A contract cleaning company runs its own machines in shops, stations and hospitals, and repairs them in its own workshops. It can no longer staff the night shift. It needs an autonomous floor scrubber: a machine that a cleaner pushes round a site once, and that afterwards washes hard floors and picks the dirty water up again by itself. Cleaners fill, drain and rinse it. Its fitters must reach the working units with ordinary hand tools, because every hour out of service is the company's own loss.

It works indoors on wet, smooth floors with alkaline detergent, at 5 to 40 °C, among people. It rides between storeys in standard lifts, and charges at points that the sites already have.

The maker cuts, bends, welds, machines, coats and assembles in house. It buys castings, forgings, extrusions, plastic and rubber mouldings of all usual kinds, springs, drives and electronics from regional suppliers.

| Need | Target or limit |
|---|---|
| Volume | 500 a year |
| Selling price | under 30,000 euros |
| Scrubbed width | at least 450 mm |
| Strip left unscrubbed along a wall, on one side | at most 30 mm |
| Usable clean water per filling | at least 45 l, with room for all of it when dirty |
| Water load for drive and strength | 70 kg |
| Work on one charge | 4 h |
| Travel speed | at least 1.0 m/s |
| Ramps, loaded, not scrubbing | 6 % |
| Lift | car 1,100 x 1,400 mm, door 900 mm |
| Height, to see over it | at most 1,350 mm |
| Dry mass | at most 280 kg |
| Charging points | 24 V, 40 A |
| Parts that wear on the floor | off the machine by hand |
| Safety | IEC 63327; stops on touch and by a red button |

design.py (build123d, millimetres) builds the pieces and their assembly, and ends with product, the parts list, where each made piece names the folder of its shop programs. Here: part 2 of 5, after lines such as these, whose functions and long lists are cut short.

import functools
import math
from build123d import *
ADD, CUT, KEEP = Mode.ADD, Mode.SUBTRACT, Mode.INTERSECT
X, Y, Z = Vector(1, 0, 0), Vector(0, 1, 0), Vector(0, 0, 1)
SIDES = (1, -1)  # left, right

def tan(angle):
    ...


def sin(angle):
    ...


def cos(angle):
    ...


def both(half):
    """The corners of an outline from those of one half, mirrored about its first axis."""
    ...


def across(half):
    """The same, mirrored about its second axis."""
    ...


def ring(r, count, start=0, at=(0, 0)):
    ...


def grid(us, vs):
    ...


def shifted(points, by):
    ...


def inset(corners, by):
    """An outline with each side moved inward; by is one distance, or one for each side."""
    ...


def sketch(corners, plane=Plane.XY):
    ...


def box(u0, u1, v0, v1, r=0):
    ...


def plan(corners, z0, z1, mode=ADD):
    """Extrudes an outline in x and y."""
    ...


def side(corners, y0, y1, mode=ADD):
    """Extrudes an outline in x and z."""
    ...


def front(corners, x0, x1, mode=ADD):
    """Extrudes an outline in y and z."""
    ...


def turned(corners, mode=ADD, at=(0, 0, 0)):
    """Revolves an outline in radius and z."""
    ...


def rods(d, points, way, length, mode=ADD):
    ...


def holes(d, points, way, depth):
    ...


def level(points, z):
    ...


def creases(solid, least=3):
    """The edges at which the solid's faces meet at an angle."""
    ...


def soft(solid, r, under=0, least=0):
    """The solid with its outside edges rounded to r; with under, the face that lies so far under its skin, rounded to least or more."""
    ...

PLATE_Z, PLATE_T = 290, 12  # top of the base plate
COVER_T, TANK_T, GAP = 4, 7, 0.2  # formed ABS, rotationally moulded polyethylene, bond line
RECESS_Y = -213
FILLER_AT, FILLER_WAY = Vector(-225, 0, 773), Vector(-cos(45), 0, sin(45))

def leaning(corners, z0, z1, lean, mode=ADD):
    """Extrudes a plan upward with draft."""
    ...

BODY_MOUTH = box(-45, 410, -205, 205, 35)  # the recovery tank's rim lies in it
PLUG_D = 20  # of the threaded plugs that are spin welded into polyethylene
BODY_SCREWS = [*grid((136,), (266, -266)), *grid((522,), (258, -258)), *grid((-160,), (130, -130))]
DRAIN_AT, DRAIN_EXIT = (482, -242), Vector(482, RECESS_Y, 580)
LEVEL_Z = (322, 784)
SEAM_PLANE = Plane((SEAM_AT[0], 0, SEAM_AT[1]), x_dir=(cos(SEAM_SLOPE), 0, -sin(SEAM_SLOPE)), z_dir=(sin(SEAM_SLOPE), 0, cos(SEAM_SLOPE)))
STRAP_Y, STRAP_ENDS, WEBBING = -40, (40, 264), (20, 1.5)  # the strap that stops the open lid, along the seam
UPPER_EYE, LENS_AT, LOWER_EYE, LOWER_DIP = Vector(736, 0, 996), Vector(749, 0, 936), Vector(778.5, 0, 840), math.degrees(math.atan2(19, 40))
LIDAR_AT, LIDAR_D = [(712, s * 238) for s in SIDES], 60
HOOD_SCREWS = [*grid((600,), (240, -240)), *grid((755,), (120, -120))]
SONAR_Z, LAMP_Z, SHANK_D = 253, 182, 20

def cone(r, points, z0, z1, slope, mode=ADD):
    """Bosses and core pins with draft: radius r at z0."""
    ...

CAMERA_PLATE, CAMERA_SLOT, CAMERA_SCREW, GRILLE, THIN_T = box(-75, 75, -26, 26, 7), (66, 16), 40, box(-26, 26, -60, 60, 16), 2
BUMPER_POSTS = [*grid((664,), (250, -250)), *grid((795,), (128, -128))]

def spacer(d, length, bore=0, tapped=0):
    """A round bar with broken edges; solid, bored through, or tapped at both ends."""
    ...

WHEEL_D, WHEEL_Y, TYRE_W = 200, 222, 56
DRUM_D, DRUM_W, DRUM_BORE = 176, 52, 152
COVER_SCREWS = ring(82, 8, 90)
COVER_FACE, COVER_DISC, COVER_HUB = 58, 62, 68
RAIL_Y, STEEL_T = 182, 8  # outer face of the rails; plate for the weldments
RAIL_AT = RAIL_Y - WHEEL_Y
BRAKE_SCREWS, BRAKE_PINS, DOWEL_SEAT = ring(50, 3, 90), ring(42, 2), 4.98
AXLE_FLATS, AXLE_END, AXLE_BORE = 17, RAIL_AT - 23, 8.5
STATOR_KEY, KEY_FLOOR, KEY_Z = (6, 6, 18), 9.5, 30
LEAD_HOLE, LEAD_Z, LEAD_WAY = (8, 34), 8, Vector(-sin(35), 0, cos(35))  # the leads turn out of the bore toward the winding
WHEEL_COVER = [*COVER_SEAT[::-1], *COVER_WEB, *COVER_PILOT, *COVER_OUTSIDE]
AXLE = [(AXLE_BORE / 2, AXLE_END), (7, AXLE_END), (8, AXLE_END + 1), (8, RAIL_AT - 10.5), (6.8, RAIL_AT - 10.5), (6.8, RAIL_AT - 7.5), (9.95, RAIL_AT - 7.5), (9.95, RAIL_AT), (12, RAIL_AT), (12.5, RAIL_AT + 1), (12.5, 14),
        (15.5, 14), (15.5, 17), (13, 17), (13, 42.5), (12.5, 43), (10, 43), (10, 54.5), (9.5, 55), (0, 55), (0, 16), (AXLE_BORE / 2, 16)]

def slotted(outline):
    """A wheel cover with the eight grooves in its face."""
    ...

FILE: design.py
def make_wheel_cover():
    with BuildPart() as cover:
        add(slotted(WHEEL_COVER))
        holes(4.5, level(COVER_SCREWS, DRUM_W), Z, 7)
        cone(2.25, COVER_SCREWS, COVER_FACE - 2.25, COVER_FACE, 45, CUT)
    return cover.part


def make_axle():
    """Stands still: its flats lie in the rail, and the leads leave through its bore."""
    with BuildPart() as axle:
        turned(AXLE)
        for s in SIDES:
            plan(box(-12, 12, s * AXLE_FLATS / 2, s * 12), RAIL_AT - STEEL_T, RAIL_AT, CUT)
        add(key(*STATOR_KEY).moved(Pos(KEY_FLOOR, 0, KEY_Z)), mode=CUT)
        holes(LEAD_HOLE[0], [(0, 0, LEAD_Z)], LEAD_WAY, LEAD_HOLE[1])
    return axle.part


def key(width, height, length):
    with BuildPart() as bar:
        with BuildSketch(Plane.YZ):
            SlotOverall(length, width, rotation=90)
        extrude(amount=height)
    return bar.part


def make_stator():
    with BuildPart() as stator:
        turned([(12.99, 17), (40, 17), (40, 9, 3), (64, 9, 3), (64, 14), (68.3, 14), (68.3, 44), (64, 44), (64, 48, 3), (40, 48, 3), (40, 28), (22, 28), (22, 42), (12.99, 42)])
        with BuildSketch(Plane.XY.offset(14)):
            with PolarLocations(67, 27):
                Rectangle(5, 2.5)
        extrude(amount=30, mode=CUT)
        plan(box(0, 15.8, -3, 3), 17, 42, CUT)
        plan(box(-18, 0, -4, 4), 17, 42, CUT)
    return stator.part


def make_magnet_ring():
    with BuildPart() as rotor:
        turned(box(69, DRUM_BORE / 2 - 0.02, 13, 45))
        with BuildSketch(Plane.XY.offset(13)):
            with PolarLocations(70, 30):
                Rectangle(4, 1)
        extrude(amount=32, mode=CUT)
    return rotor.part


def tube(inner, outer, z0, z1):
    with BuildPart() as piece:
        turned(box(inner / 2, outer / 2, z0, z1))
    return piece.part


def make_encoder_head():
    with BuildPart() as head:
        plan(box(-10, 10, 31, 38, 1), 14, 17)
    return head.part


def make_brake():
    with BuildPart() as brake:
        turned([(14, RAIL_AT), (62, RAIL_AT), (62, -9), (60, -7), (31, -7), (31, -9), (14, -9)])
        rods(8, level(ring(60, 1, -35), RAIL_AT + 20), (cos(35), -sin(35), 0), 26)  # the hand release
        holes(6, level(BRAKE_SCREWS, RAIL_AT), Z, 12)
    return brake.part


def make_brake_disc():
    with BuildPart() as disc:
        turned(box(30.1, 56, -6.7, 0))
        holes(5.05, level(BRAKE_PINS, -7), Z, 7)
    return disc.part


# ---------------------------------------------------------------- caster
CASTER_AT, CASTER_TRAIL, CASTER_D, CASTER_H = (750, 0), 25, 100, 130
CASTER_SCREWS = grid((-32, 32), (-42, 42))


def make_caster_plate():
    with BuildPart() as plate:
        plan(box(-44, 44, -54, 54, 8), CASTER_H - 4, CASTER_H)
        turned([(0, CASTER_H - 4), (33, CASTER_H - 4), (33, CASTER_H - 13), (8, CASTER_H - 13), (8, CASTER_H - 24), (0, CASTER_H - 24)])
        holes(9, level(CASTER_SCREWS, CASTER_H - 4), Z, 4)
    return plate.part


def make_caster_fork():
    with BuildPart() as fork:
        turned(box(0, 38, CASTER_H - 26, CASTER_H - 13.1))
        for s in SIDES:
            side([(-20, CASTER_H - 22), (20, CASTER_H - 22), (-CASTER_TRAIL + 10, 38, 8), (-CASTER_TRAIL - 14, 42, 8)], s * 30.5 - 2, s * 30.5 + 2)
        rods(12, [(-CASTER_TRAIL, -35, CASTER_D / 2)], Y, 70)
        holes(16.1, [(0, 0, CASTER_H - 24.1)], Z, 12)
    return fork.part


def make_caster_wheels():
    with BuildPart() as wheels:
        turned(both([(6.05, 28.3), (12, 28.3), (14, 24), (38, 24), (40, 27), (CASTER_D / 2, 27, 3), (CASTER_D / 2, 1, 3), (30, 1)]))
    return wheels.part


# ---------------------------------------------------------------- brush deck, drawn raised; its own origin is on the floor under the brush
DECK_AT, DECK_RISE = (345, -65), 50  # how far a new brush hangs over the floor
DECK_STROKE, DECK_FLOAT = 75, 37  # the actuator runs on in a slot, so that the deck lies on the floor by its own weight
SPLASH_Z, SHROUD_Z, RING_Z, DECK_Z, DECK_T = 59, 80, 112, 160, 8
DECK_TOP = DECK_Z + DECK_T
BRUSH_D, BRUSH_TOP, HUB_T, MOTOR_FOOT = 510, 106, 8, 8
MOTOR_SCREWS, SHROUD_SCREWS = ring(68, 4, 45), ring(175, 6)
NOZZLE_R, DECK_ROLLER = 115, (-30, -238)  # the roller meets a wall before the shroud and its skirt do
NOZZLE_AT = ring(NOZZLE_R, 1, 20)[0]
LUGS, LUG_R, LUG_TURN = 3, 70, 20
LINK_L, LINK_T, LINK_Y, BUSH_FLANGE = 200, 8, 85, 1.5
LINK_RUN = math.sqrt(LINK_L**2 - (DECK_RISE / 2) ** 2)
DECK_PIVOTS = (210, 258)
FRAME_PIVOTS = [z - DECK_RISE / 2 for z in DECK_PIVOTS]
HANGER_X = DECK_AT[0] + LINK_RUN
LIFT_X, LIFT_Z = 117, (226, 500)  # the actuator's two pins
PIN_D, PIVOT_REACH = 10, LINK_T / 2 + BUSH_FLANGE  # from the middle of a link to the plate that it hangs on


def ring_r(z):
    return 271 + (RING_Z - z) * tan(3)


def shroud_form(w=0):
    with BuildPart() as shroud:
        turned([(0, SHROUD_Z - 15), (ring_r(SHROUD_Z - 15) - w, SHROUD_Z - 15), (ring_r(RING_Z - w) - w, RING_Z - w, 7 - w), (253 - w, RING_Z - w, 2 + w), (250 - w, DECK_Z - w, 8 - w), (0, DECK_Z - w)])
    return shroud.part


def make_shroud():
    with BuildPart() as shroud:
        add(shroud_form())
        add(shroud_form(COVER_T), mode=CUT)
        split(bisect_by=Plane.XY.offset(SHROUD_Z), keep=Keep.TOP)
        holes(76, [(0, 0, DECK_Z)], -Z, COVER_T)
        holes(16, level([NOZZLE_AT], DECK_Z), -Z, COVER_T)
        holes(6.6, level(SHROUD_SCREWS, DECK_Z), -Z, COVER_T)
        holes(10, level([*MOTOR_SCREWS, DECK_ROLLER], DECK_Z), -Z, COVER_T + 2)
    return shroud.part


def make_splash_skirt():
    """Grips the shroud's edge; its lip gives way to the floor, and to the lugs of a brush that is drawn out under it."""
    top, foot = SHROUD_Z + 12, SHROUD_Z - 2
    outside = [(1.5, SPLASH_Z), (1.5, top), (-0.45, top), (-0.45, SHROUD_Z)]
    inside = [(0.45 - COVER_T, SHROUD_Z), (0.45 - COVER_T, top), (-1.5 - COVER_T, top), (-1.5 - COVER_T, foot), (-1, foot), (-1, SPLASH_Z)]
    return revolved([(ring_r(z) + out, z) for out, z in outside + inside])


def make_deck_plate():
    x, y = DECK_ROLLER
    with BuildPart() as plate:
        rods(400, [(0, 0, DECK_Z)], Z, DECK_T)
        plan([(x - 45, -150), (x - 17, y - 16, 14), (x + 17, y - 16, 14), (x + 45, -150)], DECK_Z, DECK_TOP)
        holes(70.4, [(0, 0, DECK_Z)], Z, DECK_T)
        holes(8, level([*MOTOR_SCREWS, DECK_ROLLER], DECK_Z), Z, DECK_T)
        holes(6, level(SHROUD_SCREWS, DECK_Z), Z, DECK_T)
        holes(12, level([NOZZLE_AT], DECK_Z), Z, DECK_T)
    return plate.part


def upright(corners, bores=(), t=STEEL_T):
    """A flat piece that stands in x and z, t thick about y = 0; bores are (d, x, z)."""
    with BuildPart() as plate:
        side(corners, -t / 2, t / 2)
        for d, x, z in bores:
            holes(d, [(x, -t / 2, z)], Y, t)
    return plate.part


def make_deck_upright():
    return upright(across([(45, DECK_TOP), (14, DECK_PIVOTS[1] + 13, 10)]), [(8, 0, z) for z in DECK_PIVOTS])


def slotted_lug(corners, pin, way, length):
    """The actuator's pin hangs in one end of a slot that runs on along way."""
    with BuildPart() as lug:
        add(upright(corners))
        with BuildSketch(Plane.XZ):
            with Locations(Vector(pin) + way * (length / 2 + 0.1)):
                SlotCenterToCenter(length, PIN_D + 0.2, rotation=math.degrees(math.atan2(way.Y, way.X)))
        extrude(amount=STEEL_T, both=True, mode=CUT)
    return lug.part


def make_deck_lug():
    return slotted_lug(across([(26, DECK_TOP), (14, DECK_TOP + 22), (14, LIFT_Z[0] + 13, 11)]), (0, LIFT_Z[0]), Vector(0, -1), DECK_FLOAT)


def make_link():
    with BuildPart() as link:
        with BuildSketch():
            with Locations((LINK_L / 2, 0)):
                SlotCenterToCenter(LINK_L, 26)
        extrude(amount=LINK_T)
        holes(12, level(grid((0, LINK_L), (0,)), 0), Z, LINK_T)
    return link.part


def flanged_bush(bore=PIN_D, outer=12, flange=18, length=LINK_T):
    with BuildPart() as bush:
        turned([(bore / 2 + 0.03, -length), (outer / 2 - 0.3, -length), (outer / 2 + 0.03, 0.5 - length), (outer / 2 + 0.03, 0), (flange / 2, 0), (flange / 2, BUSH_FLANGE), (bore / 2 + 0.03, BUSH_FLANGE)])
    return bush.part


def make_gear_motor():
    with BuildPart() as motor:
        turned([(16.1, DECK_Z - 6), (34, DECK_Z - 6), (35, DECK_Z - 5), (35, DECK_TOP), (58, DECK_TOP), (58, 255), (55, 258), (55, 405), (57, 407), (57, 440, 8), (0, 440), (0, 190), (16.1, 190)])
        plan(box(-60, 60, -60, 60, 12), DECK_TOP, DECK_TOP + MOTOR_FOOT)
        plan(box(-25, 25, 50, 72, 4), 360, 400)
        holes(32.2, [(0, 0, DECK_TOP)], Z, MOTOR_FOOT)
        holes(9, level(MOTOR_SCREWS, DECK_TOP), Z, MOTOR_FOOT)
    return motor.part


HUB_TOP, HUB_KEY_Z, HUB_KEYWAY = 148, 128, (8, 15.8)
BRUSH_HUB = [(12.5, BRUSH_TOP + 0.5), (13, BRUSH_TOP), (88, BRUSH_TOP), (88, BRUSH_TOP + HUB_T - 0.5), (87.5, BRUSH_TOP + HUB_T), (29, BRUSH_TOP + HUB_T), (27, BRUSH_TOP + HUB_T + 2), (27, HUB_TOP - 1), (26, HUB_TOP), (13, HUB_TOP), (12.5, HUB_TOP - 0.5)]


def make_motor_shaft():
    with BuildPart() as shaft:
        turned([(4, BRUSH_TOP + 1), (12, BRUSH_TOP + 1), (12.48, BRUSH_TOP + 1.5), (12.48, HUB_TOP), (16, HUB_TOP), (16, 189.9), (0, 189.9), (0, BRUSH_TOP + 22), (4, BRUSH_TOP + 22)])
        add(key(8, 7, 28).moved(Pos(8.5, 0, HUB_KEY_Z)), mode=CUT)
    return shaft.part


def keyhole():
    with BuildSketch() as opening:
        SlotArc(Edge.make_circle(LUG_R, start_angle=0, end_angle=LUG_TURN), 12.4)
        with PolarLocations(LUG_R, 1, LUG_TURN):
            Circle(11)
    return opening.face()


def make_brush_hub():
    """Three keyholes take the lugs of the brush; the drive turns them into the narrow ends."""
    with BuildPart() as hub:
        turned(BRUSH_HUB)
        plan(box(0, HUB_KEYWAY[1], -HUB_KEYWAY[0] / 2, HUB_KEYWAY[0] / 2), BRUSH_TOP, HUB_TOP, CUT)
        extrude([Pos(0, 0, BRUSH_TOP) * Rot(0, 0, k * 360 / LUGS) * keyhole() for k in range(LUGS)], HUB_T, dir=Z, mode=CUT)
    return hub.part


def make_brush():
    back = BRUSH_TOP - 16
    with BuildPart() as brush:
        turned([(50, back), (BRUSH_D / 2, back), (BRUSH_D / 2, BRUSH_TOP - 6), (BRUSH_D / 2 - 12, BRUSH_TOP), (50, BRUSH_TOP)])
        rods(12, level(ring(LUG_R, LUGS), BRUSH_TOP), Z, HUB_T + 0.2)
        rods(20, level(ring(LUG_R, LUGS), BRUSH_TOP + HUB_T + 0.2), Z, 5)
        turned([(NOZZLE_R - 12, BRUSH_TOP), (NOZZLE_R - 8, back + 6), (NOZZLE_R + 6, back + 6), (NOZZLE_R + 6, BRUSH_TOP)], CUT)  # the gutter that catches the water
        holes(11, level(ring(NOZZLE_R, 12), back), Z, 16)
        with BuildSketch(Plane.XY.offset(back)):
            with PolarLocations(BRUSH_D / 2 - 58, 48):
                Rectangle(112, 9)
        extrude(amount=DECK_RISE - back)
    return brush.part


def roller(d, width=23):
    """The outline of a plain roller that runs on a shoulder screw."""
    return [(PIN_D / 2 + 0.05, -1.6), (10, -1.6), (10, 0), (d / 2 - 2, 0), (d / 2, 2), (d / 2, width - 2), (d / 2 - 2, width), (d / 2 - 13, width), (d / 2 - 16, width - 5), (PIN_D / 2 + 0.05, width - 5)]


DECK_ROLLER_SHAPE, END_ROLLER_SHAPE, TRAIL_WHEEL_SHAPE = roller(80), roller(88), roller(56)


def revolved(outline):
    with BuildPart() as piece:
        turned(outline)
    return piece.part


def make_deck_roller():
    return revolved(DECK_ROLLER_SHAPE)


def make_end_roller():
    return revolved(END_ROLLER_SHAPE)


def make_trail_wheel():
    return revolved(TRAIL_WHEEL_SHAPE)


def make_lift_case():
    """The upper pin is at the origin; the rod leaves along -z."""
    with BuildPart() as case:
        plan(box(-12, 12, -12, 12, 3), -26, 12)
        plan(box(-13, 13, -4.3, 4.3), -16, 13, CUT)
        holes(PIN_D, [(0, -13, 0)], Y, 26)
        plan(box(-20, 20, -60, 20, 19), -62, -24)
        rods(34, [(0, 0, -62)], -Z, 135)
        rods(38, [(0, -40, -62)], -Z, 85)
        holes(20.1, [(0, 0, -70)], -Z, 130)
    return case.part


def actuator_rod(length, slot):
    """The pin is at the origin; the rod runs along +z, and its fork is deep enough for the lug to float."""
    throat = slot + 17
    with BuildPart() as rod:
        plan(box(-12, 12, -12, 12, 3), -12, throat + 8)
        rods(20, [(0, 0, throat + 8)], Z, length - throat - 8)
        plan(box(-13, 13, -4.3, 4.3), -13, throat, CUT)
        holes(PIN_D, [(0, -13, 0)], Y, 26)
    return rod.part


def clevis_pin(grip):
    """The outline of a pin with a head and a groove for a DIN 6799 clip of size 8."""
    r, (floor, width) = PIN_D / 2 - 0.03, CLIP_GROOVE
    return [(0, 3), (7.5, 3), (8, 2.5), (8, 0), (r, 0), (r, -grip), (floor / 2, -grip), (floor / 2, -grip - width), (r, -grip - width), (r, -grip - 3), (r - 0.6, -grip - 3.6), (0, -grip - 3.6)]


FORK_GRIP, YOKE_GRIP, CLIP_GROOVE = 24.3, 44.5, (8, 1.1)


def make_fork_pin():
    return revolved(clevis_pin(FORK_GRIP))


def make_yoke_pin():
    return revolved(clevis_pin(YOKE_GRIP))


# ---------------------------------------------------------------- squeegee; its own y is 0 on its middle line
SQUEEGEE_Y, SWING_X, SWING = -32, 90, 30
BEAM_X = -12  # the origin of the beam and its carrier: the blades swing clear of the tyres, raised or lowered
PULL_RANGE, PULL_FLOAT = (-5, 25), 14  # the actuator runs on in a slot, so that the squeegee follows the floor
ARM_PIVOT, ARM_TUBE, ARM_WALL, ARM_END, ARM_NOSE = (25, 86), 30, 3, BEAM_X - 235, 16
ARM_SLEEVE = (20, ARM_TUBE, 12)  # carries the bushes over their whole length
PULL_TOP, PULL_FOOT = (42, 231), (-167, 128)  # the actuator's two pins
BLOCK, BLOCK_Z, SWING_BORE, CHEEK_T = 34, (211, 271), 23, 5
SPRING_ENDS, SPRING_Z = (14, -110), 262
SPRING, SPRING_L = (14, 1.8, 44, 100), SPRING_ENDS[0] - SPRING_ENDS[1] - 5.5  # outside, wire, coils and free length; fitted length
BEAM_Z, BEAM_T, SEAT_T, SEAT_Z, STRAP_T, STRAP_Z, BLADE_TOP = 62, 4, 5, 26, 1.5, (28, 56), 60
BEAM_TOP, BLADE_SCREW_Z = BEAM_Z + BEAM_T, 42
REAR_ARC, FRONT_ARC = (190, 475, 50.5), (258, 514, 43.5)  # centre x, inner radius of the seat, half angle
REAR_BLADE_T, FRONT_BLADE_T = 4, 3
STUB_X, KNOB_AT, END_ROLLERS = -273, grid((-252,), (140, -140)), grid((-118,), (354, -354))
TRAIL_X, TRAIL_Y, TRAIL_Z, TRAIL_T = -292, 232, 31, 5  # the blades fold over by 3 before these wheels bear
POST_H = 14
ROLLER_POST, STUB = (20, POST_H, 8), (32, 38, 0, 40)


def blade_angles(arc):
    return [180 + k * (arc[2] - 3) / 2 for k in range(-2, 3)]


def hoop(arc, r, t, z, bore, notches=()):
    """A strip rolled to the inner radius r about the arc's centre, with the five screw holes."""
    centre = Vector(arc[0], 0, 0)
    with BuildPart() as strip:
        revolve(sketch(box(r, r + t, *z), Plane.XZ).rotate(Axis.Z, 180 - arc[2]).moved(Pos(centre)), Axis(centre, Z), 2 * arc[2])
        for angle in blade_angles(arc):
            out = Vector(cos(angle), sin(angle), 0)
            holes(bore, [centre + out * (r - 1) + Z * BLADE_SCREW_Z], out, t + 2)
        for angle in notches:
            with Locations(Pos(centre) * Rot(0, 0, angle) * Pos(r + t / 2, 0, 0)):
                Box(t + 2, NOTCH_SIZE[0], 2 * NOTCH_SIZE[1], mode=CUT)
    return strip.part


NOTCH_SIZE, BLADE_NOTCHES = (8, 10), range(147, 214, 11)
STRIPS = {
    "rear_seat": (REAR_ARC, REAR_ARC[1], SEAT_T, (SEAT_Z, BEAM_Z), 5),
    "rear_blade": (REAR_ARC, REAR_ARC[1] + SEAT_T, REAR_BLADE_T, (0, BLADE_TOP), 6),
    "rear_strap": (REAR_ARC, REAR_ARC[1] + SEAT_T + REAR_BLADE_T, STRAP_T, STRAP_Z, 6),
    "front_seat": (FRONT_ARC, FRONT_ARC[1], SEAT_T, (SEAT_Z, BEAM_Z), 5),
    "front_blade": (FRONT_ARC, FRONT_ARC[1] - FRONT_BLADE_T, FRONT_BLADE_T, (0, BLADE_TOP), 6, BLADE_NOTCHES),
    "front_strap": (FRONT_ARC, FRONT_ARC[1] - FRONT_BLADE_T - STRAP_T, STRAP_T, STRAP_Z, 6),
}


def make_rear_seat():
    return hoop(*STRIPS["rear_seat"])


def make_rear_blade():
    return hoop(*STRIPS["rear_blade"])


def make_rear_strap():
    return hoop(*STRIPS["rear_strap"])


def make_front_seat():
    return hoop(*STRIPS["front_seat"])


def make_front_blade():
    return hoop(*STRIPS["front_blade"])


def make_front_strap():
    return hoop(*STRIPS["front_strap"])


def make_beam():
    with BuildPart() as beam:
        with BuildSketch(Plane.XY.offset(BEAM_Z)):
            with BuildLine():
                ThreePointArc((-122, 378), (-300, 0), (-122, -378))
                Polyline((-122, -378), (-98, -354), (-142, -321))
                ThreePointArc((-142, -321), (-252, 0), (-142, 321))
                Polyline((-142, 321), (-98, 354), (-122, 378))
            make_face()
        extrude(amount=BEAM_T)
        holes(STUB[0], [(STUB_X, 0, BEAM_Z)], Z, BEAM_T)
    return beam.part


def make_stub():
    return tube(*STUB)


def make_roller_post():
    return spacer(*ROLLER_POST)


def make_trail_arm():
    outline = [(-210, BEAM_TOP), (-210, BEAM_TOP + 8, 3), (-266, BEAM_TOP + 8, 15), (TRAIL_X - 16, TRAIL_Z - 4, 8), (TRAIL_X + 6, TRAIL_Z - 16, 8), (-248, BEAM_TOP - 7), (-248, BEAM_TOP)]
    return upright(outline, [(8, TRAIL_X, TRAIL_Z)], TRAIL_T)


def make_carrier():
    """The studs of the beam slide out of its slots to the rear once the knobs are slack."""
    x, y = KNOB_AT[0]
    with BuildPart() as carrier:
        plan(both([(x + 72, 26, 8), (x + 22, y + 24, 10), (x - 20, y + 24, 6), (x - 20, y + 4.5), (x + 4.5, y + 4.5, 4.4), (x + 4.5, y - 4.5, 4.4), (x - 20, y - 4.5), (x - 20, 70, 10), (x + 8, 28, 10)]), BEAM_TOP, BEAM_TOP + 5)
    return carrier.part


def make_arm():
    x, z = ARM_PIVOT
    with BuildPart() as arm:
        section = box(-ARM_TUBE / 2, ARM_TUBE / 2, z - ARM_TUBE / 2, z + ARM_TUBE / 2, ARM_WALL + 1)
        front(section, ARM_END, x + ARM_NOSE)
        front(inset(section, ARM_WALL), ARM_END, x + ARM_NOSE, CUT)
        holes(ARM_SLEEVE[0], [(x, -20, z)], Y, 40)
    return arm.part


def make_arm_sleeve():
    return spacer(*ARM_SLEEVE)


def make_arm_lug():
    x, z = PULL_FOOT
    foot = ARM_PIVOT[1] + ARM_TUBE / 2
    return slotted_lug([(x - 38, foot), (x - 26, z + 4, 11), (x + 13, z + 20, 11), (x + 18, foot)], PULL_FOOT, (Vector(PULL_FOOT) - Vector(PULL_TOP)).normalized(), PULL_FLOAT)


def make_cheek():
    x, z = ARM_PIVOT
    outline = [(SWING_X + 12, BLOCK_Z[0] + 6), (SWING_X + 12, BLOCK_Z[1]), (SPRING_ENDS[0] - 10, BLOCK_Z[1], 6), (x - 17, z - 16, 14), (x + 17, z - 16, 14), (x + 36, BLOCK_Z[0] + 6, 20)]
    return upright(outline, [(PIN_D, *ARM_PIVOT), (PIN_D, *PULL_TOP), (5, SPRING_ENDS[0], SPRING_Z)], CHEEK_T)


def make_swing_block():
    with BuildPart() as block:
        plan(box(-BLOCK / 2, BLOCK / 2, -BLOCK / 2, BLOCK / 2), *BLOCK_Z)
        holes(SWING_BORE, [(0, 0, BLOCK_Z[0])], Z, BLOCK_Z[1] - BLOCK_Z[0])
    return block.part


POST_END, POST_THREAD = BLOCK_Z[0] - BUSH_FLANGE - 0.3, 18
SWING_POST = [(4, POST_END), (9.4, POST_END), (9.98, POST_END + 1), (9.98, BLOCK_Z[1] + BUSH_FLANGE), (16, BLOCK_Z[1] + BUSH_FLANGE), (16, PLATE_Z - PLATE_T), (9.9, PLATE_Z - PLATE_T), (9.9, PLATE_Z - 3), (9, PLATE_Z - 2),
              (0, PLATE_Z - 2), (0, POST_END + POST_THREAD), (4, POST_END + POST_THREAD)]


def make_swing_post():
    return revolved(SWING_POST)


def make_pull_case():
    """The upper pin is at the origin; the rod leaves along -z."""
    with BuildPart() as case:
        rods(24, [(0, 0.5 - BLOCK / 2, 0)], Y, BLOCK - 1)
        turned([(0, -6), (10, -6), (16, -22), (16, -165), (10.05, -165), (10.05, -70), (0, -70)])
        holes(PIN_D + 0.1, [(0, -17, 0)], Y, 34)
    return case.part


def make_spring():
    return tube(SPRING[0] - 2 * SPRING[1], SPRING[0], 0, SPRING_L)


def make_knob():
    with BuildPart() as knob:
        turned([(0, 0), (12, 0), (10, 17), (0, 17)])
        with BuildSketch(Plane.XY.offset(17)):
            Circle(29)
            with PolarLocations(36, 4, 45):
                Circle(19, mode=CUT)
        extrude(amount=15)
        holes(8, [(0, 0, 0)], Z, 24)
    return knob.part


# ---------------------------------------------------------------- frame: one weldment of laser-cut plate
UNDER = PLATE_Z - PLATE_T
WELL = box(278, 497, -138, 18, 15)
RAIL_TABS, CROSS_X, GUSSET_X = (-100, 260, 620), (-128, 240, 670), (-72, 72)
BATTERY, BATTERY_FEET = (-105, 240, 125, 228), grid((-117, 252), (-85, 85))
TANK_SCREWS = grid((-85, 380), (204, -204))
TOWER_X, TOWER_T, TOWER_Y, TOWER_TOP = 560, 4, 200, 1000
TOWER_SCREWS = grid((620,), (-140, -50, 50, 140))
PUMP_AT, FILTER_AT, HOSE_AT = (457, 162), (473, -200), (534, 62)
PUMP_PORTS = ((16, -68, 88), (-16, -50, 88))
PUMP_FEET, FILTER_FEET = grid((-32, 32), (-30, 30)), ((18, 34), (-18, 34))
LIDAR_SCREWS = ring(22, 3)
STOP_REACH, STOP_POST, BUFFER_D, BUFFER_L = 55, (14, 32), 20, 25
STOP_SIDE = BLOCK / 2 + CHEEK_T + BUFFER_D / 2
BUFFER_AT = [(SWING_X - STOP_REACH * cos(SWING) + STOP_SIDE * sin(SWING), SQUEEGEE_Y + s * (STOP_REACH * sin(SWING) + STOP_SIDE * cos(SWING))) for s in SIDES]
LOOM_D, LOOM_HOLES = 36, [(700, 105), (700, -105), (533, 112), (530, -125)]


def make_base_plate():
    with BuildPart() as plate:
        plan(both([(814, 168, 10), (744, 268, 10), (505, 276, 8), (468, 250, 8), (425, 250, 8), (368, 278, 8), (-152, 278, 30), (-188, 80, 100)]), UNDER, PLATE_Z)
        plan(WELL, UNDER, PLATE_Z, CUT)
        plan(shifted(box(-56, 20, -23, 23, 18), HOSE_AT), UNDER, PLATE_Z, CUT)
        with BuildSketch(Plane.XY.offset(UNDER)):
            with Locations(*grid(RAIL_TABS, [s * (RAIL_Y - STEEL_T / 2) for s in SIDES])):
                Rectangle(40.4, STEEL_T + 0.4)
        extrude(amount=PLATE_T, mode=CUT)
        lidars = [p for at in LIDAR_AT for p in shifted(LIDAR_SCREWS, at)]
        for d, points in ((9, BODY_SCREWS + TANK_SCREWS + BUMPER_POSTS), (8, BATTERY_FEET + TOWER_SCREWS), (6.6, HOOD_SCREWS), (STOP_POST[0] + 0.1, BUFFER_AT), (6, [(SPRING_ENDS[1], SQUEEGEE_Y)]), (4.5, lidars),
                          (5, shifted(PUMP_FEET, PUMP_AT) + shifted(FILTER_FEET, FILTER_AT)), (20, [(SWING_X, SQUEEGEE_Y)]), (LOOM_D, LOOM_HOLES), (14, LIDAR_AT)):
            holes(d, level(points, UNDER), Z, PLATE_T)
    return plate.part


def make_stop_post():
    return spacer(*STOP_POST)


def make_rail():
    axle = WHEEL_D / 2
    with BuildPart() as rail:
        side([(-136, UNDER), (-136, 240, 5), (-92, 228, 25), (-62, axle - 62, 50), (72, axle - 62, 50), (108, 236, 25), (690, 240, 10), (690, UNDER)], -STEEL_T / 2, STEEL_T / 2)
        for x in RAIL_TABS:
            side(box(x - 20, x + 20, UNDER, PLATE_Z - 2), -STEEL_T / 2, STEEL_T / 2)
        with BuildSketch(Plane.XZ):
            with Locations((0, axle)):
                Circle(10.1)
                Rectangle(22, AXLE_FLATS + 0.2, mode=KEEP)
        extrude(amount=STEEL_T, both=True, mode=CUT)
        holes(6.6, [(u, -STEEL_T, axle + v) for u, v in BRAKE_SCREWS], Y, 2 * STEEL_T)
    return rail.part


def make_gusset():
    """Its x runs outward from the rail."""
    return upright([(0, UNDER), (0, 150), (10, 150), (34, 215, 20), (80, UNDER - 10), (80, UNDER)])


def make_cross_member():
    half = RAIL_Y - STEEL_T
    return upright(across([(half, UNDER), (half, UNDER - 32)]))


def make_hanger():
    return upright(across([(34, UNDER), (15, FRAME_PIVOTS[0] - 14, 11)]), [(8, 0, z) for z in FRAME_PIVOTS])


def make_gallows():
    x, z = DECK_AT[0] + LIFT_X, LIFT_Z[1]
    return upright([(x + 41, PLATE_Z), (x + 81, PLATE_Z), (x + 71, z + 32, 25), (x - 13, z + 14, 11), (x - 13, z - 13, 11), (x + 41, z - 13, 8)], [(PIN_D + 0.2, x, z)])


def make_caster_floor():
    with BuildPart() as floor:
        plan(box(-48, 48, -72, 72, 5), CASTER_H, CASTER_H + STEEL_T)
        holes(8, level(CASTER_SCREWS, CASTER_H), Z, STEEL_T)
    return floor.part


def make_caster_cheek():
    return upright([(-42, CASTER_H + STEEL_T), (42, CASTER_H + STEEL_T), (52, UNDER), (-62, UNDER)])


# ---------------------------------------------------------------- tanks and plumbing
TANK_FRONT, CLEAN_REAR, CLEAN_Y, CLEAN_TOP = 405, -115, 228, 725
SIDE_FLARE_Z, REAR_FLARE_Z, SHOULDER_Z = CLEAN_TOP + 25, 775, 1000  # where the recovery tank begins to widen, and to narrow again
FLARE_H, FLARE_R = 50, 40  # the rise and the bends of each of these slopes
NECK_END = FILLER_AT - FILLER_WAY * 108  # where the filler neck meets the clean tank
OUTLET, LOW_SWITCH = Vector(TANK_FRONT, FILTER_AT[1], 322), Vector(TANK_FRONT, -168, 350)
INLET, VACUUM, DRAIN, FLOAT = (Vector(TANK_FRONT, y, z) for y, z in ((HOSE_AT[1], 1042), (-115, 880), (-60, CLEAN_TOP + 35), (150, 1010)))
BOWL_AT = (-7, -16, 36)  # on the head of the water filter
RIM_DROP, FLOAT_PIN, FLOAT_RISE = 8, 25, 20
NECK_SEAL, SWITCH_SEAL = (60, 70), (16, 22)  # bore, and hole in the tank
TIE_Y, TIE_Z, TIE_T = 145, (CLEAN_TOP - 30, CLEAN_TOP + 30), 3  # two plates tie the upper tank to the lower
TIE_SCREWS = [[Vector(TANK_FRONT, s * TIE_Y, z) for s in SIDES] for z in TIE_Z]
TANK_MOUTH, GASKET, BULB, WEB_T = box(0, 362, -160, 160, 30), box(-22, 395, -182, 182, 52), (12, 11), 1.5
STRAP_FOOT = SEAM_PLANE.location * Pos(STRAP_ENDS[1], STRAP_Y, -RIM_DROP)
LEVEL_TAPS = [(Vector(375, -CLEAN_Y, LEVEL_Z[0]), -Y), (Vector(-75, -170, CLEAN_TOP), Z)]  # the lower one is reached through the filter's notch
LEVEL_TAP_H = 6  # the body's floor passes over it
BALANCE_D, BALANCE_TAPS = 10, [(Vector(CLEAN_REAR, s * 185, OUTLET.Z), -X) for s in SIDES]  # a tube joins the feet of the two legs, so that both drain
VENT = (Vector(-75, 170, CLEAN_TOP), Z)


def clean_tank_form(w=0):
    """Straddles the battery and the brush motor."""
    with BuildPart() as tank:
        front(inset(across([(CLEAN_Y, CLEAN_TOP, 25), (CLEAN_Y, PLATE_Z, 12), (140, PLATE_Z, 12), (140, 535, 15)]), w), CLEAN_REAR + w, TANK_FRONT - w)
        fillet(tank.edges().group_by(Axis.X)[0] + tank.edges().group_by(Axis.X)[-1], 11 - w)
        with BuildPart(mode=Mode.PRIVATE) as beak:
            side([(NECK_END.X - 36, NECK_END.Z - 36), (NECK_END.X + 46, NECK_END.Z + 46), (-80, NECK_END.Z + 46), (-80, 550), (-90, 550)], -50, 50)
        add(soft(beak.part, 12, w))
        fillet(creases(tank.part), 3 + w)
    return tank.part


def make_clean_tank():
    with BuildPart() as tank:
        add(clean_tank_form())
        add(clean_tank_form(TANK_T), mode=CUT)
        holes(NECK_SEAL[1], [NECK_END + FILLER_WAY], -FILLER_WAY, TANK_T + 3)
        holes(PLUG_D, level(TANK_SCREWS, PLATE_Z), Z, TANK_T)
        holes(PLUG_D, TIE_SCREWS[0], -X, TANK_T)
        holes(SWITCH_SEAL[1], [LOW_SWITCH], -X, TANK_T)
        for at, out in ((OUTLET, X), VENT, *LEVEL_TAPS, *BALANCE_TAPS):
            holes(16, [at], -out, TANK_T)
    return tank.part


def belly_wall(neck, belly, flare_z):
    """One wall of the recovery tank, from below its floor to above its rim."""
    bends = ((neck, flare_z), (belly, flare_z + FLARE_H), (belly, SHOULDER_Z), (neck, SHOULDER_Z + FLARE_H))
    return [(neck, PLATE_Z), *((*bend, FLARE_R) for bend in bends), (neck, 1200)]


def recovery_tank_form(w=0):
    """Takes all of the clean tank's water below its float. Rim and floor have the plan of the body's mouth, the belly that of the clean tank; the rear flare clears the level gauge's tube."""
    rear, half, corner = inset(BODY_MOUTH, 5)[-1]
    with BuildPart() as tank:
        front(inset(across(belly_wall(half, CLEAN_Y, SIDE_FLARE_Z)), w), -200, 500)
        side(inset([*belly_wall(rear, CLEAN_REAR, REAR_FLARE_Z), (TANK_FRONT, 1200), (TANK_FRONT, PLATE_Z)], w), -300, 300, KEEP)
        fillet([e for e in creases(tank.part) if PLATE_Z + w + 1 < e.center().Z < 1199 - w], corner - w)
        split(bisect_by=Plane.XY.offset(CLEAN_TOP + w), keep=Keep.TOP)
        split(bisect_by=SEAM_PLANE.offset(-RIM_DROP - w), keep=Keep.BOTTOM)
        fillet(creases(tank.part), 9 - w)
    return tank.part


def make_recovery_tank():
    with BuildPart() as tank:
        add(recovery_tank_form())
        add(recovery_tank_form(TANK_T), mode=CUT)
        plan(TANK_MOUTH, 1060, 1200, CUT)
        holes(38, [INLET, VACUUM, DRAIN], -X, TANK_T)
        holes(SWITCH_SEAL[1], [FLOAT], -X, TANK_T)
        holes(PLUG_D, TIE_SCREWS[1], -X, TANK_T)
        holes(5.5, [STRAP_FOOT.position], -SEAM_PLANE.z_dir, TANK_T + 1)
    return tank.part


def make_gasket():
    """The sponge bulb of the lid's seal, at its free height; the shut lid squeezes it by 3."""
    width, height = BULB
    with BuildPart() as gasket:
        plan(GASKET, 1000, 1200)
        plan(inset(GASKET, width), 1000, 1200, CUT)
        split(bisect_by=SEAM_PLANE.offset(height - RIM_DROP), keep=Keep.BOTTOM)
        split(bisect_by=SEAM_PLANE.offset(-RIM_DROP), keep=Keep.TOP)
    return gasket.part


def make_gasket_foot():
    """The dense rubber that carries the bulb; its lip grips the edge of the tank's mouth."""
    with BuildPart() as foot:
        plan(inset(GASKET, BULB[0]), 1000, 1200)
        split(bisect_by=SEAM_PLANE.offset(-RIM_DROP), keep=Keep.TOP)
        plan(TANK_MOUTH, 1000, 1200)
        plan(inset(TANK_MOUTH, 3), 1000, 1200, CUT)
        split(bisect_by=SEAM_PLANE.offset(WEB_T - RIM_DROP), keep=Keep.BOTTOM)
        split(bisect_by=SEAM_PLANE.offset(-RIM_DROP - TANK_T - 3), keep=Keep.TOP)
        holes(7.2, [STRAP_FOOT.position], SEAM_PLANE.z_dir, WEB_T)
    return foot.part


def make_lid_strap():
    """Hangs in the tank while the lid is shut."""
    (a, b), (width, t), sag = STRAP_ENDS, WEBBING, -262
    with BuildPart() as strap:
        side(bent([(a - 14, -t), (a + 16, -t), (a + 78, sag), (b - 78, sag), (b - 18, WEB_T - RIM_DROP), (b + 9, WEB_T - RIM_DROP)], t), -width / 2, width / 2)
        holes(8.5, [(a, 0, 0)], -Z, t)
        holes(7.2, [(b, 0, WEB_T - RIM_DROP)], Z, t)
    return strap.part


def make_strap_bush():
    top = WEB_T + WEBBING[1]
    return revolved([(2.65, 0), (3.5, 0), (3.5, top), (7, top), (7, top + 1), (2.65, top + 1)])


def make_tank_tie():
    with BuildPart() as tie:
        plan(box(-15, 15, TIE_Z[0] - 18, TIE_Z[1] + 18, 6), 0, TIE_T)
        with BuildSketch():
            with Locations(*grid((0,), TIE_Z)):
                SlotOverall(13, 9, rotation=90)
        extrude(amount=TIE_T, mode=CUT)
    return tie.part


def wall_seal(bore, hole):
    """A rubber seal in a tank's wall, drawn as free: what goes through it squeezes it by a fifth."""
    squeeze = 0.1 * (hole - bore)
    r, rim = bore / 2 - squeeze / 2, hole / 2 + squeeze / 2
    return revolved([(r, -TANK_T - 3), (rim - 1, -TANK_T - 3), (rim + 0.6, -TANK_T - 0.5), (rim, -TANK_T - 0.5), (rim, 0), (rim + 2, 0), (rim + 2, 2), (r, 2)])


def spigot(d, bore, inside, outside):
    """The outline of a hose spigot; its flange is spin-welded to the tank's wall."""
    r = d / 2
    return [(bore / 2, -inside), (r - 0.8, -inside), (r - 0.05, 0.8 - inside), (r - 0.05, 0), (r + 7, 0), (r + 7, 4), (r, 4), (r, outside - 1), (r - 1, outside), (bore / 2, outside)]


BASKET_GROOVE = (36.9, -12, -7)  # its floor, from and to

BIG_SPIGOT, SMALL_SPIGOT = spigot(38, 31, 28, 34), spigot(16, 10, 9, 20)
FILLER_NECK = [(26, -122), (29, -122), (29.95, -120), (29.95, -8), (32.95, -6), (32.95, 0), (44, 0), (44, 3), (42, 5), (27, 5), (26, 4)]


def make_big_spigot():
    floor, z0, z1 = BASKET_GROOVE
    with BuildPart() as piece:
        turned(BIG_SPIGOT)
        turned(box(floor / 2, floor / 2 + 1, z0, z1), CUT)
    return piece.part


def make_small_spigot():
    return revolved(SMALL_SPIGOT)


def make_tank_vent():
    return revolved([(4, -9), (7.2, -9), (7.95, -8), (7.95, 0), (15, 0), (15, 12, 3), (0, 12), (0, 6), (4, 6)])


def make_filler_neck():
    return revolved(FILLER_NECK)


def make_filler_cap():
    with BuildPart() as cap:
        turned([(23, -12), (25, -12), (26.4, -9), (26.4, 5), (47, 5), (47, 12, 4), (36, 12), (33, 8), (0, 8), (0, 5), (23, 5)])
        side(across([(35, 7), (30, 17, 3)]), -5, 5)
    return cap.part


BASKET, BASKET_H, BASKET_T, BASKET_DRAFT, BASKET_EYE = box(-70, 70, -60, 60, 14), 130, 2.5, 2, 24
ELBOW_X, ELBOW_H, STANDPIPE = -44, 46, (40, 2, 136)  # from the outside of the tank's wall; diameter, wall and length


def basket_form(w=0):
    """Lies on its rim."""
    with BuildPart() as basket:
        leaning(inset(BASKET, w), 0, BASKET_H - w, BASKET_DRAFT)
        fillet(basket.edges().group_by(Axis.Z)[-1], 7 - w)
    return basket.part


def basket_shell():
    with BuildPart() as basket:
        add(basket_form())
        add(basket_form(BASKET_T), mode=CUT)
        with BuildSketch(Plane.XY.offset(BASKET_H)):
            with GridLocations(10, 48, 11, 2):
                SlotOverall(42, 4, rotation=90)
        extrude(amount=-BASKET_T, mode=CUT)
    return basket.part


def make_basket():
    """The hole in its wall snaps into the groove of the inlet."""
    with BuildPart() as basket:
        add(basket_shell())
        holes(37, [(75, 0, BASKET_EYE)], -X, 15)
    return basket.part


def make_elbow():
    """One socket faces +x and grips a spigot, the other faces +z and takes a pipe."""
    reach = -ELBOW_X - 12
    with BuildPart() as elbow:
        turned([(0, -24), (24, -24, 6), (24, ELBOW_H), (0, ELBOW_H)])
        rods(45, [(0, 0, 0)], X, reach)
        turned([(0, -20), (18, -20), (18, ELBOW_H - 20), (STANDPIPE[0] / 2 + 0.05, ELBOW_H - 20), (STANDPIPE[0] / 2 + 0.05, ELBOW_H), (0, ELBOW_H)], CUT)
        holes(31, [(0, 0, 0)], X, reach)
        holes(37.84, [(reach, 0, 0)], -X, 17)
    return elbow.part


def make_standpipe():
    d, wall, length = STANDPIPE
    return tube(d - 2 * wall, d, 0, length)


def make_fan_filter():
    """Takes the air in under the tank's roof, 30 over the level at which the switch stops the fan."""
    bore = STANDPIPE[0] / 2 + 0.05
    with BuildPart() as cage:
        turned([(bore, -15), (24, -15), (24, 0), (32, 0), (32, 26, 3), (0, 26), (0, 23), (29, 23), (29, 3), (18, 3), (18, 0), (bore, 0)])
        with BuildSketch(Plane.XY.offset(4)):
            with PolarLocations(30, 12):
                Rectangle(8, 11)
        extrude(amount=18, mode=CUT)
    return cage.part


def make_level_switch():
    """A reed contact lies in its stem; the float swings about x."""
    with BuildPart() as switch:
        turned([(0, -16), (7, -16), (8, -14), (8, 2), (13, 2), (13, 6), (5, 6), (5, 12), (0, 12)])
        plan(box(-2, 2, -3.5, 3.5), -FLOAT_PIN - 3.5, -16)
        rods(3, [(-6, 0, -FLOAT_PIN)], X, 12)
    return switch.part


def make_float():
    with BuildPart() as bulb:
        turned([(0, -62), (7.5, -62, 3), (7.5, 4 - FLOAT_PIN), (0, 4 - FLOAT_PIN)])
        plan(box(-2.2, 2.2, -8, 8), -FLOAT_PIN - 5.5, 0, CUT)
        holes(3.1, [(-8, 0, -FLOAT_PIN)], X, 16)
    return bulb.part


def make_ball_valve():
    with BuildPart() as valve:
        turned([(7.96, 4), (13, 4), (13, 36), (8, 36), (8, 48), (5, 48), (5, 20), (7.96, 20)])
        front(box(-4, 4, 8, 34, 2), 12, 22)
    return valve.part


def make_filter():
    inlet = OUTLET.Z - PLATE_Z
    with BuildPart() as strainer:
        plan(box(-27, 27, -16, 42, 5), 0, 4)
        plan(box(-23, 23, BOWL_AT[1], 22, 3), 4, 58)
        rods(24, [(-23, 0, inlet)], -X, 9)
        rods(20, [(0, 0, 58)], Z, 34)
        holes(16, [(-15, 0, inlet)], -X, 18)
        holes(10, [(-15, 0, inlet)], X, 20)
        holes(10, [(0, 0, inlet)], Z, 60)
        holes(24, [BOWL_AT], Y, 7.5)
        holes(5.5, level(FILTER_FEET, 0), Z, 4)
    return strainer.part


def make_filter_bowl():
    """Unscrews by hand through the notch in the body."""
    return revolved([(9, -7), (12, -7), (12, 0), (17, 0), (17, 50, 4), (0, 50), (0, 47), (14, 47), (14, 3), (9, 3)])


def make_pump():
    with BuildPart() as pump:
        plan(box(-40, 40, -40, 40, 6), 0, 5)
        plan(box(-15, 15, -35, 35), 5, 20)
        rods(50, [(0, -35, 40)], Y, 100)
        plan(box(-30, 30, -78, -35, 8), 8, 68)
        rods(19, PUMP_PORTS, -Z, 20)
        holes(5.5, level(PUMP_FEET, 0), Z, 5)
    return pump.part


def make_solenoid():
    with BuildPart() as valve:
        turned([(3, -14), (6, -14), (6, 0), (12, 0), (12, 26), (15, 26), (15, 62, 2), (0, 62), (0, 20), (3, 20)])
        rods(19, [(0, 0, 16)], X, 28)
        holes(6, [(0, 0, 16)], X, 28)
    return valve.part


FAN_AT, FAN_SCREWS, HORN_AT = (VACUUM.Y, VACUUM.Z), ring(62, 3, 90), (46, 36)


def make_fan():
    """Its inlet faces -z; the exhaust horn points along x."""
    with BuildPart() as fan:
        turned([(16, -36), (19, -36), (19, 0), (72, 0), (72, 62, 6), (46, 62), (46, 125), (40, 138), (0, 138), (0, 40), (16, 40)])
        rods(44, [(0, *HORN_AT)], X, 104)
        holes(38, [(60, *HORN_AT)], X, 44)
        holes(6, level(FAN_SCREWS, 0), Z, 12)
    return fan.part


def make_silencer():
    return revolved([(22, 0), (25, 0), (25, 22), (32, 28), (32, 170, 4), (19, 170), (19, 20), (22, 20)])


def make_hose_clamp():
    with BuildPart() as clamp:
        turned(box(25, 25.8, 7, 16))
        plan(box(25.3, 34, -11, 11, 2), 6, 17)
    return clamp.part


def make_drain_hose():
    """Stands on the origin; its foot bends into the wall along +y."""
    bend, top = RECESS_Y - DRAIN_AT[1], DRAIN_TOP - DRAIN_EXIT.Z
    with BuildPart() as hose:
        ribs = [p for z in range(int(bend) + 6, 285, 8) for p in ((15.5, z), (18, z + 2.5), (18, z + 5))]
        turned([(13, bend), (18, bend), *ribs, (18, 290), (18, 315), (16, 317), (16, top), (13, top)])
        revolve(sketch_ring(Plane.XY.offset(bend), 26, 36), Axis((0, bend, bend), X), 90)
        extrude(sketch_ring(Plane.XZ.offset(-bend), 26, 36.08), 14, dir=Y)
    return hose.part


def sketch_ring(plane, inner, outer):
    return Face(Wire.make_circle(outer / 2, plane), [Wire.make_circle(inner / 2, plane)])


DRAIN_TOP = 1028


def make_drain_cap():
    with BuildPart() as cap:
        turned([(15.6, -56), (22, -56), (22, 4), (0, 4), (0, 0), (15.6, 0)])
    return cap.part


def make_tether():
    """Snaps round the cap's top and the hose."""
    with BuildPart() as tether:
        turned([(0, 4), (22, 4), (22, 1), (24, 1), (24, 6), (14, 10), (0, 10)])
        turned(box(15.6, 24, -61, -56.2))
        with BuildSketch(Plane.XZ.offset(-4)):
            with Locations((-27, -27.5)):
                Ellipse(36, 33)
                Ellipse(33, 30, mode=CUT)
            with Locations((12.6, -27.5)):
                Rectangle(70, 80, mode=CUT)
        extrude(amount=8)
    return tether.part


def make_level_tube():
    return tube(14, 18, 0, LEVEL_Z[1] - LEVEL_Z[0] - 22)


def make_level_elbow():
    """Its stem runs along x into the body, its barb up into the tube."""
    with BuildPart() as elbow:
        turned([(0, -11), (11, -11, 4), (11, 11), (7, 11), (7, 28), (0, 28)])
        rods(16.08, [(0, 0, 0)], X, 42)
        holes(8, [(0, 0, 0)], X, 42)
        holes(9, [(0, 0, -4)], Z, 32)
    return elbow.part


# ---------------------------------------------------------------- tower, electronics and sensors
BOX_T, BOX_LID_T, BOX_Y, BOX_Z, BOX_DEPTH = 2.5, 1.5, 190, (370, 770), 105
BOX_X = TOWER_X + TOWER_T
BOX_FLOOR = Plane((BOX_X + BOX_T, 0, 0), x_dir=Y, z_dir=X)
BOX_SCREWS, BOX_LID_SCREWS = grid((-172, 172), (388, 752)), grid((-1, 1), (440, 700))
PORT_D, BOX_PORTS = 50, [(10, 430), (10, 520), (10, 610)]  # grommets in its back
BOX_EXITS = [(615, 10)]  # grommets in its top and its bottom
UNITS = {  # middle (y, z), size and sockets
    "Computer": ((-80, 688), (170, 100, 50), 12), "Servo drive": ((-95, 570), (130, 95, 40), 8), "Motor driver": ((-95, 455), (130, 90, 40), 7), "Converter": ((105, 712), (100, 55, 35), 2),
    "Fuse block": ((106, 520), (126, 50, 30), 9), "Contactor": ((74, 445), (62, 60, 45), 3), "Main fuse": ((141, 445), (56, 60, 30), 3),
}
BOARD_SOCKETS = dict(zip(("contactor", "pump", "valve", "empty", "bumper", "cliff", "sonar", "supply", "computer", "drives", "console", "lights", "full", "beacon"), [(u, v) for v in (-38, 38) for u in range(-48, 49, 16)]))
BOARD_AT, BOARD, BOARD_T, BOARD_HOLES, STANDOFF = (105, 612), (130, 100), 1.6, grid((-60, 60), (-45, 45)), 10
BATTERY_TRAY_T, BRACKET_T = 3, 2
CLINCH = {4: (5.4, 7.9), 5: (6.4, 8.7)}  # shank and body of self-clinching nuts
BRACKET_SCREWS = grid((-30, 30), (975,))
CAMERA, CAMERA_X = (90, 24, 20), 710
CAMERA_FEET, LENS_FEET = grid((-CAMERA_SCREW, CAMERA_SCREW), (0,)), grid((-11, 11), (0,))
LOWER_WAY = Vector(cos(LOWER_DIP), 0, -sin(LOWER_DIP))
LOWER_BACK = LOWER_EYE - LOWER_WAY * (CAMERA[2] + 7)


def unit_feet(size):
    corners = grid((6 - size[0] / 2, size[0] / 2 - 6), (5 - size[1] / 2, size[1] / 2 - 5))
    return corners if size[1] > 80 else corners[::3]


def unit_sockets(name):
    """The middles of its keyed sockets, and their size."""
    _, (length, width, _), count = UNITS[name]
    pitch = (length - 10) / count
    return [((k - (count - 1) / 2) * pitch, -width / 5 if width > 80 else 0) for k in range(count)], min(pitch - 2, 13)


def unit_screws():
    return [p for at, size, count in UNITS.values() for p in shifted(unit_feet(size), at)]


def make_unit(name):
    """A cased unit on a foot plate, with a row of keyed sockets; the large ones have fins."""
    length, width, height = size = UNITS[name][1]
    sockets, mouth = unit_sockets(name)
    with BuildPart() as unit:
        plan(box(-length / 2, length / 2, -width / 2, width / 2, 3), 0, 3)
        plan(box(-length / 2, length / 2, 11 - width / 2, width / 2 - 11, 3), 3, height)
        holes(4.5, level(unit_feet(size), 0), Z, 3)
        with BuildSketch(Plane.XY.offset(height)):
            with Locations(*sockets):
                Rectangle(mouth, 13)
            if width > 80:
                with Locations((0, width / 4)):
                    with GridLocations(9, 0, length // 9 - 1, 1):
                        Rectangle(5, width / 2)
        extrude(amount=-8, mode=CUT)
    return unit.part


def bent(line, t):
    """The section of a strip t thick that lies to the left of a line, with an inner bend radius of t."""
    p = [Vector(*c) for c in line]
    left = [Z.cross(b - a).normalized() for a, b in zip(p, p[1:])]
    near, far = [line[0]], [tuple(p[0] + left[0] * t)[:2]]
    for corner, a, b in zip(p[1:], left, left[1:]):
        turns_left = a.cross(b).Z > 0
        near.append((corner.X, corner.Y, 2 * t if turns_left else t))
        far.append((*tuple(corner + (a + b) * (t / (1 + a.dot(b))))[:2], t if turns_left else 2 * t))
    return [*near, line[-1], tuple(p[-1] + left[-1] * t)[:2], *far[::-1]]


def make_tower():
    t, relief = TOWER_T, 3 * TOWER_T
    with BuildPart() as tower:
        plan(bent([(612, TOWER_Y), (TOWER_X, TOWER_Y), (TOWER_X, -TOWER_Y), (612, -TOWER_Y)], t), PLATE_Z + relief, TOWER_TOP)
        side(bent([(TOWER_X, PLATE_Z + relief + 5), (TOWER_X, PLATE_Z), (640, PLATE_Z)], t), relief - TOWER_Y, TOWER_Y - relief)
        front(box(-168, 168, 398, 742, 12), TOWER_X, BOX_X, CUT)
        holes(9, level(TOWER_SCREWS, PLATE_Z), Z, t)
        for d, points in ((4, BOX_SCREWS), (5.5, BRACKET_SCREWS), (42, [FAN_AT]), (6.6, shifted(FAN_SCREWS, FAN_AT)), (30, [(60, 820)])):
            holes(d, [(TOWER_X, y, z) for y, z in points], X, t)
    return tower.part


def pan(x0, x1, half, z, t):
    """A tray whose floor lies at x0, with four flanges that reach to x1 and open corners."""
    way, relief = (1 if x1 > x0 else -1), 2 * t + 1
    plan(bent([(x1, half), (x0, half), (x0, -half), (x1, -half)][::way], t), z[0] + relief, z[1] - relief)
    side(bent([(x1, z[1]), (x0, z[1]), (x0, z[0]), (x1, z[0])][::way], t), relief - half, half - relief)


def make_box():
    with BuildPart() as case:
        pan(BOX_X, BOX_X + BOX_DEPTH, BOX_Y, BOX_Z, BOX_T)
        for d, points in ((5, BOX_SCREWS), (CLINCH[4][0], unit_screws()), (4.2, shifted(BOARD_HOLES, BOARD_AT)), (PORT_D, BOX_PORTS)):
            holes(d, [(BOX_X, y, z) for y, z in points], X, BOX_T)
        holes(PORT_D, level(BOX_EXITS, BOX_Z[0]), Z, BOX_Z[1] - BOX_Z[0])
        holes(CLINCH[4][0], [(BOX_X + BOX_DEPTH - 10, -BOX_Y, z) for s, z in BOX_LID_SCREWS if s > 0], Y, 2 * BOX_Y)
    return case.part


def make_box_lid():
    t = BOX_LID_T
    with BuildPart() as lid:
        pan(BOX_X + BOX_DEPTH + 2 * t, BOX_X + BOX_DEPTH - 20, BOX_Y + t + GAP, (BOX_Z[0] - t - GAP, BOX_Z[1] + t + GAP), t)
        holes(5, [(BOX_X + BOX_DEPTH - 10, -BOX_Y - 5, z) for s, z in BOX_LID_SCREWS if s > 0], Y, 2 * BOX_Y + 10)
    return lid.part


def make_camera_bracket():
    t, up = BRACKET_T, Y.cross(LOWER_WAY) * -1
    knee, tip = LOWER_BACK + up * 22, LOWER_BACK - up * 16
    with BuildPart() as bracket:
        side(bent([(tip.X, tip.Z), (knee.X, knee.Z), (CAMERA_X, knee.Z + 24), (CAMERA_X, 1016), (BOX_X, 1016), (BOX_X, 962)], t), -48, 48)
        holes(CLINCH[5][0], [(BOX_X, y, z) for y, z in BRACKET_SCREWS], X, t)
        holes(3.4, [(CAMERA_X, s * y, z) for s in SIDES for y, z in ((CAMERA_SCREW, UPPER_EYE.Z), (11, LENS_AT.Z))], -X, t)
        holes(3.4, [LOWER_BACK + Y * s * CAMERA_SCREW for s in SIDES], -LOWER_WAY, t)
        holes(12, [(CAMERA_X, 0, UPPER_EYE.Z - 3), (CAMERA_X, 0, LENS_AT.Z)], -X, t)
        holes(12, [LOWER_BACK], -LOWER_WAY, t)
    return bracket.part


def make_board():
    with BuildPart() as board:
        plan(box(-BOARD[0] / 2, BOARD[0] / 2, -BOARD[1] / 2, BOARD[1] / 2), 0, BOARD_T)
        holes(3.2, level(BOARD_HOLES, 0), Z, BOARD_T)
    return board.part


def make_battery_tray():
    x0, x1, half, height = BATTERY
    t = BATTERY_TRAY_T
    with BuildPart() as tray:
        front(bent([(-half - 3 * t, height / 2), (-half - 3 * t, 0), (half + 3 * t, 0), (half + 3 * t, height / 2)], t), x0 - 24, x1 + 24)
        holes(9, level(BATTERY_FEET, 0), Z, t)
    return tray.part


def make_battery():
    x0, x1, half, height = BATTERY
    with BuildPart() as pack:
        plan(box(x0, x1, -half, half, 8), 0, height)
        plan(box(x0 - 22, x1 + 22, 20 - half, half - 20, 6), 0, 4)
        front(box(10, 70, height - 50, height - 22, 4), x1, x1 + 20)
        holes(9, level(BATTERY_FEET, 0), Z, 4)
    return pack.part


def make_camera():
    with BuildPart() as camera:
        plan(box(-CAMERA[0] / 2, CAMERA[0] / 2, -CAMERA[1] / 2, CAMERA[1] / 2, 8), 0, CAMERA[2])
        holes(10, level(grid((-22, 0, 22), (0,)), CAMERA[2] - 1), Z, 1)
        holes(3, level(CAMERA_FEET, 0), Z, CAMERA[2])
    return camera.part


def make_colour_camera():
    with BuildPart() as camera:
        plan(box(-15, 15, -15, 15, 3), 0, 22)
        rods(13, [(0, 0, 22)], Z, LENS_AT.X - CAMERA_X - 21)
        holes(3, level(LENS_FEET, 0), Z, 8)
    return camera.part


def make_lidar():
    with BuildPart() as lidar:
        turned([(0, 0), (31, 0), (31, 20), (LIDAR_D / 2, 21), (LIDAR_D / 2, 44, 3), (0, 44)])
        holes(4, level(LIDAR_SCREWS, 0), Z, 10)
    return lidar.part


def oval(length, width, height):
    """A sensor or lamp with an oval face, whose shank is sealed into a round hole."""
    with BuildPart() as piece:
        with BuildSketch():
            SlotOverall(length, width)
        extrude(amount=height)
        fillet(piece.edges().group_by(Axis.Z)[-1], 1.2)
        turned([(0, 0), (SHANK_D / 2 - 0.1, 0), (SHANK_D / 2 - 0.1, -16), (SHANK_D / 2 - 1, -18), (0, -18)])
    return piece.part


def light_strip(length):
    with BuildPart() as strip:
        with BuildSketch():
            SlotOverall(length, 8)
        extrude(amount=2.5)
    return strip.part


def button(cap):
    """A 22 mm panel switch; cap is the outline of what stands on the panel."""
    return revolved([(0, -30), (10, -30), (11, -28), (11, 0), (14.5, 0), (14.5, 2), *cap])
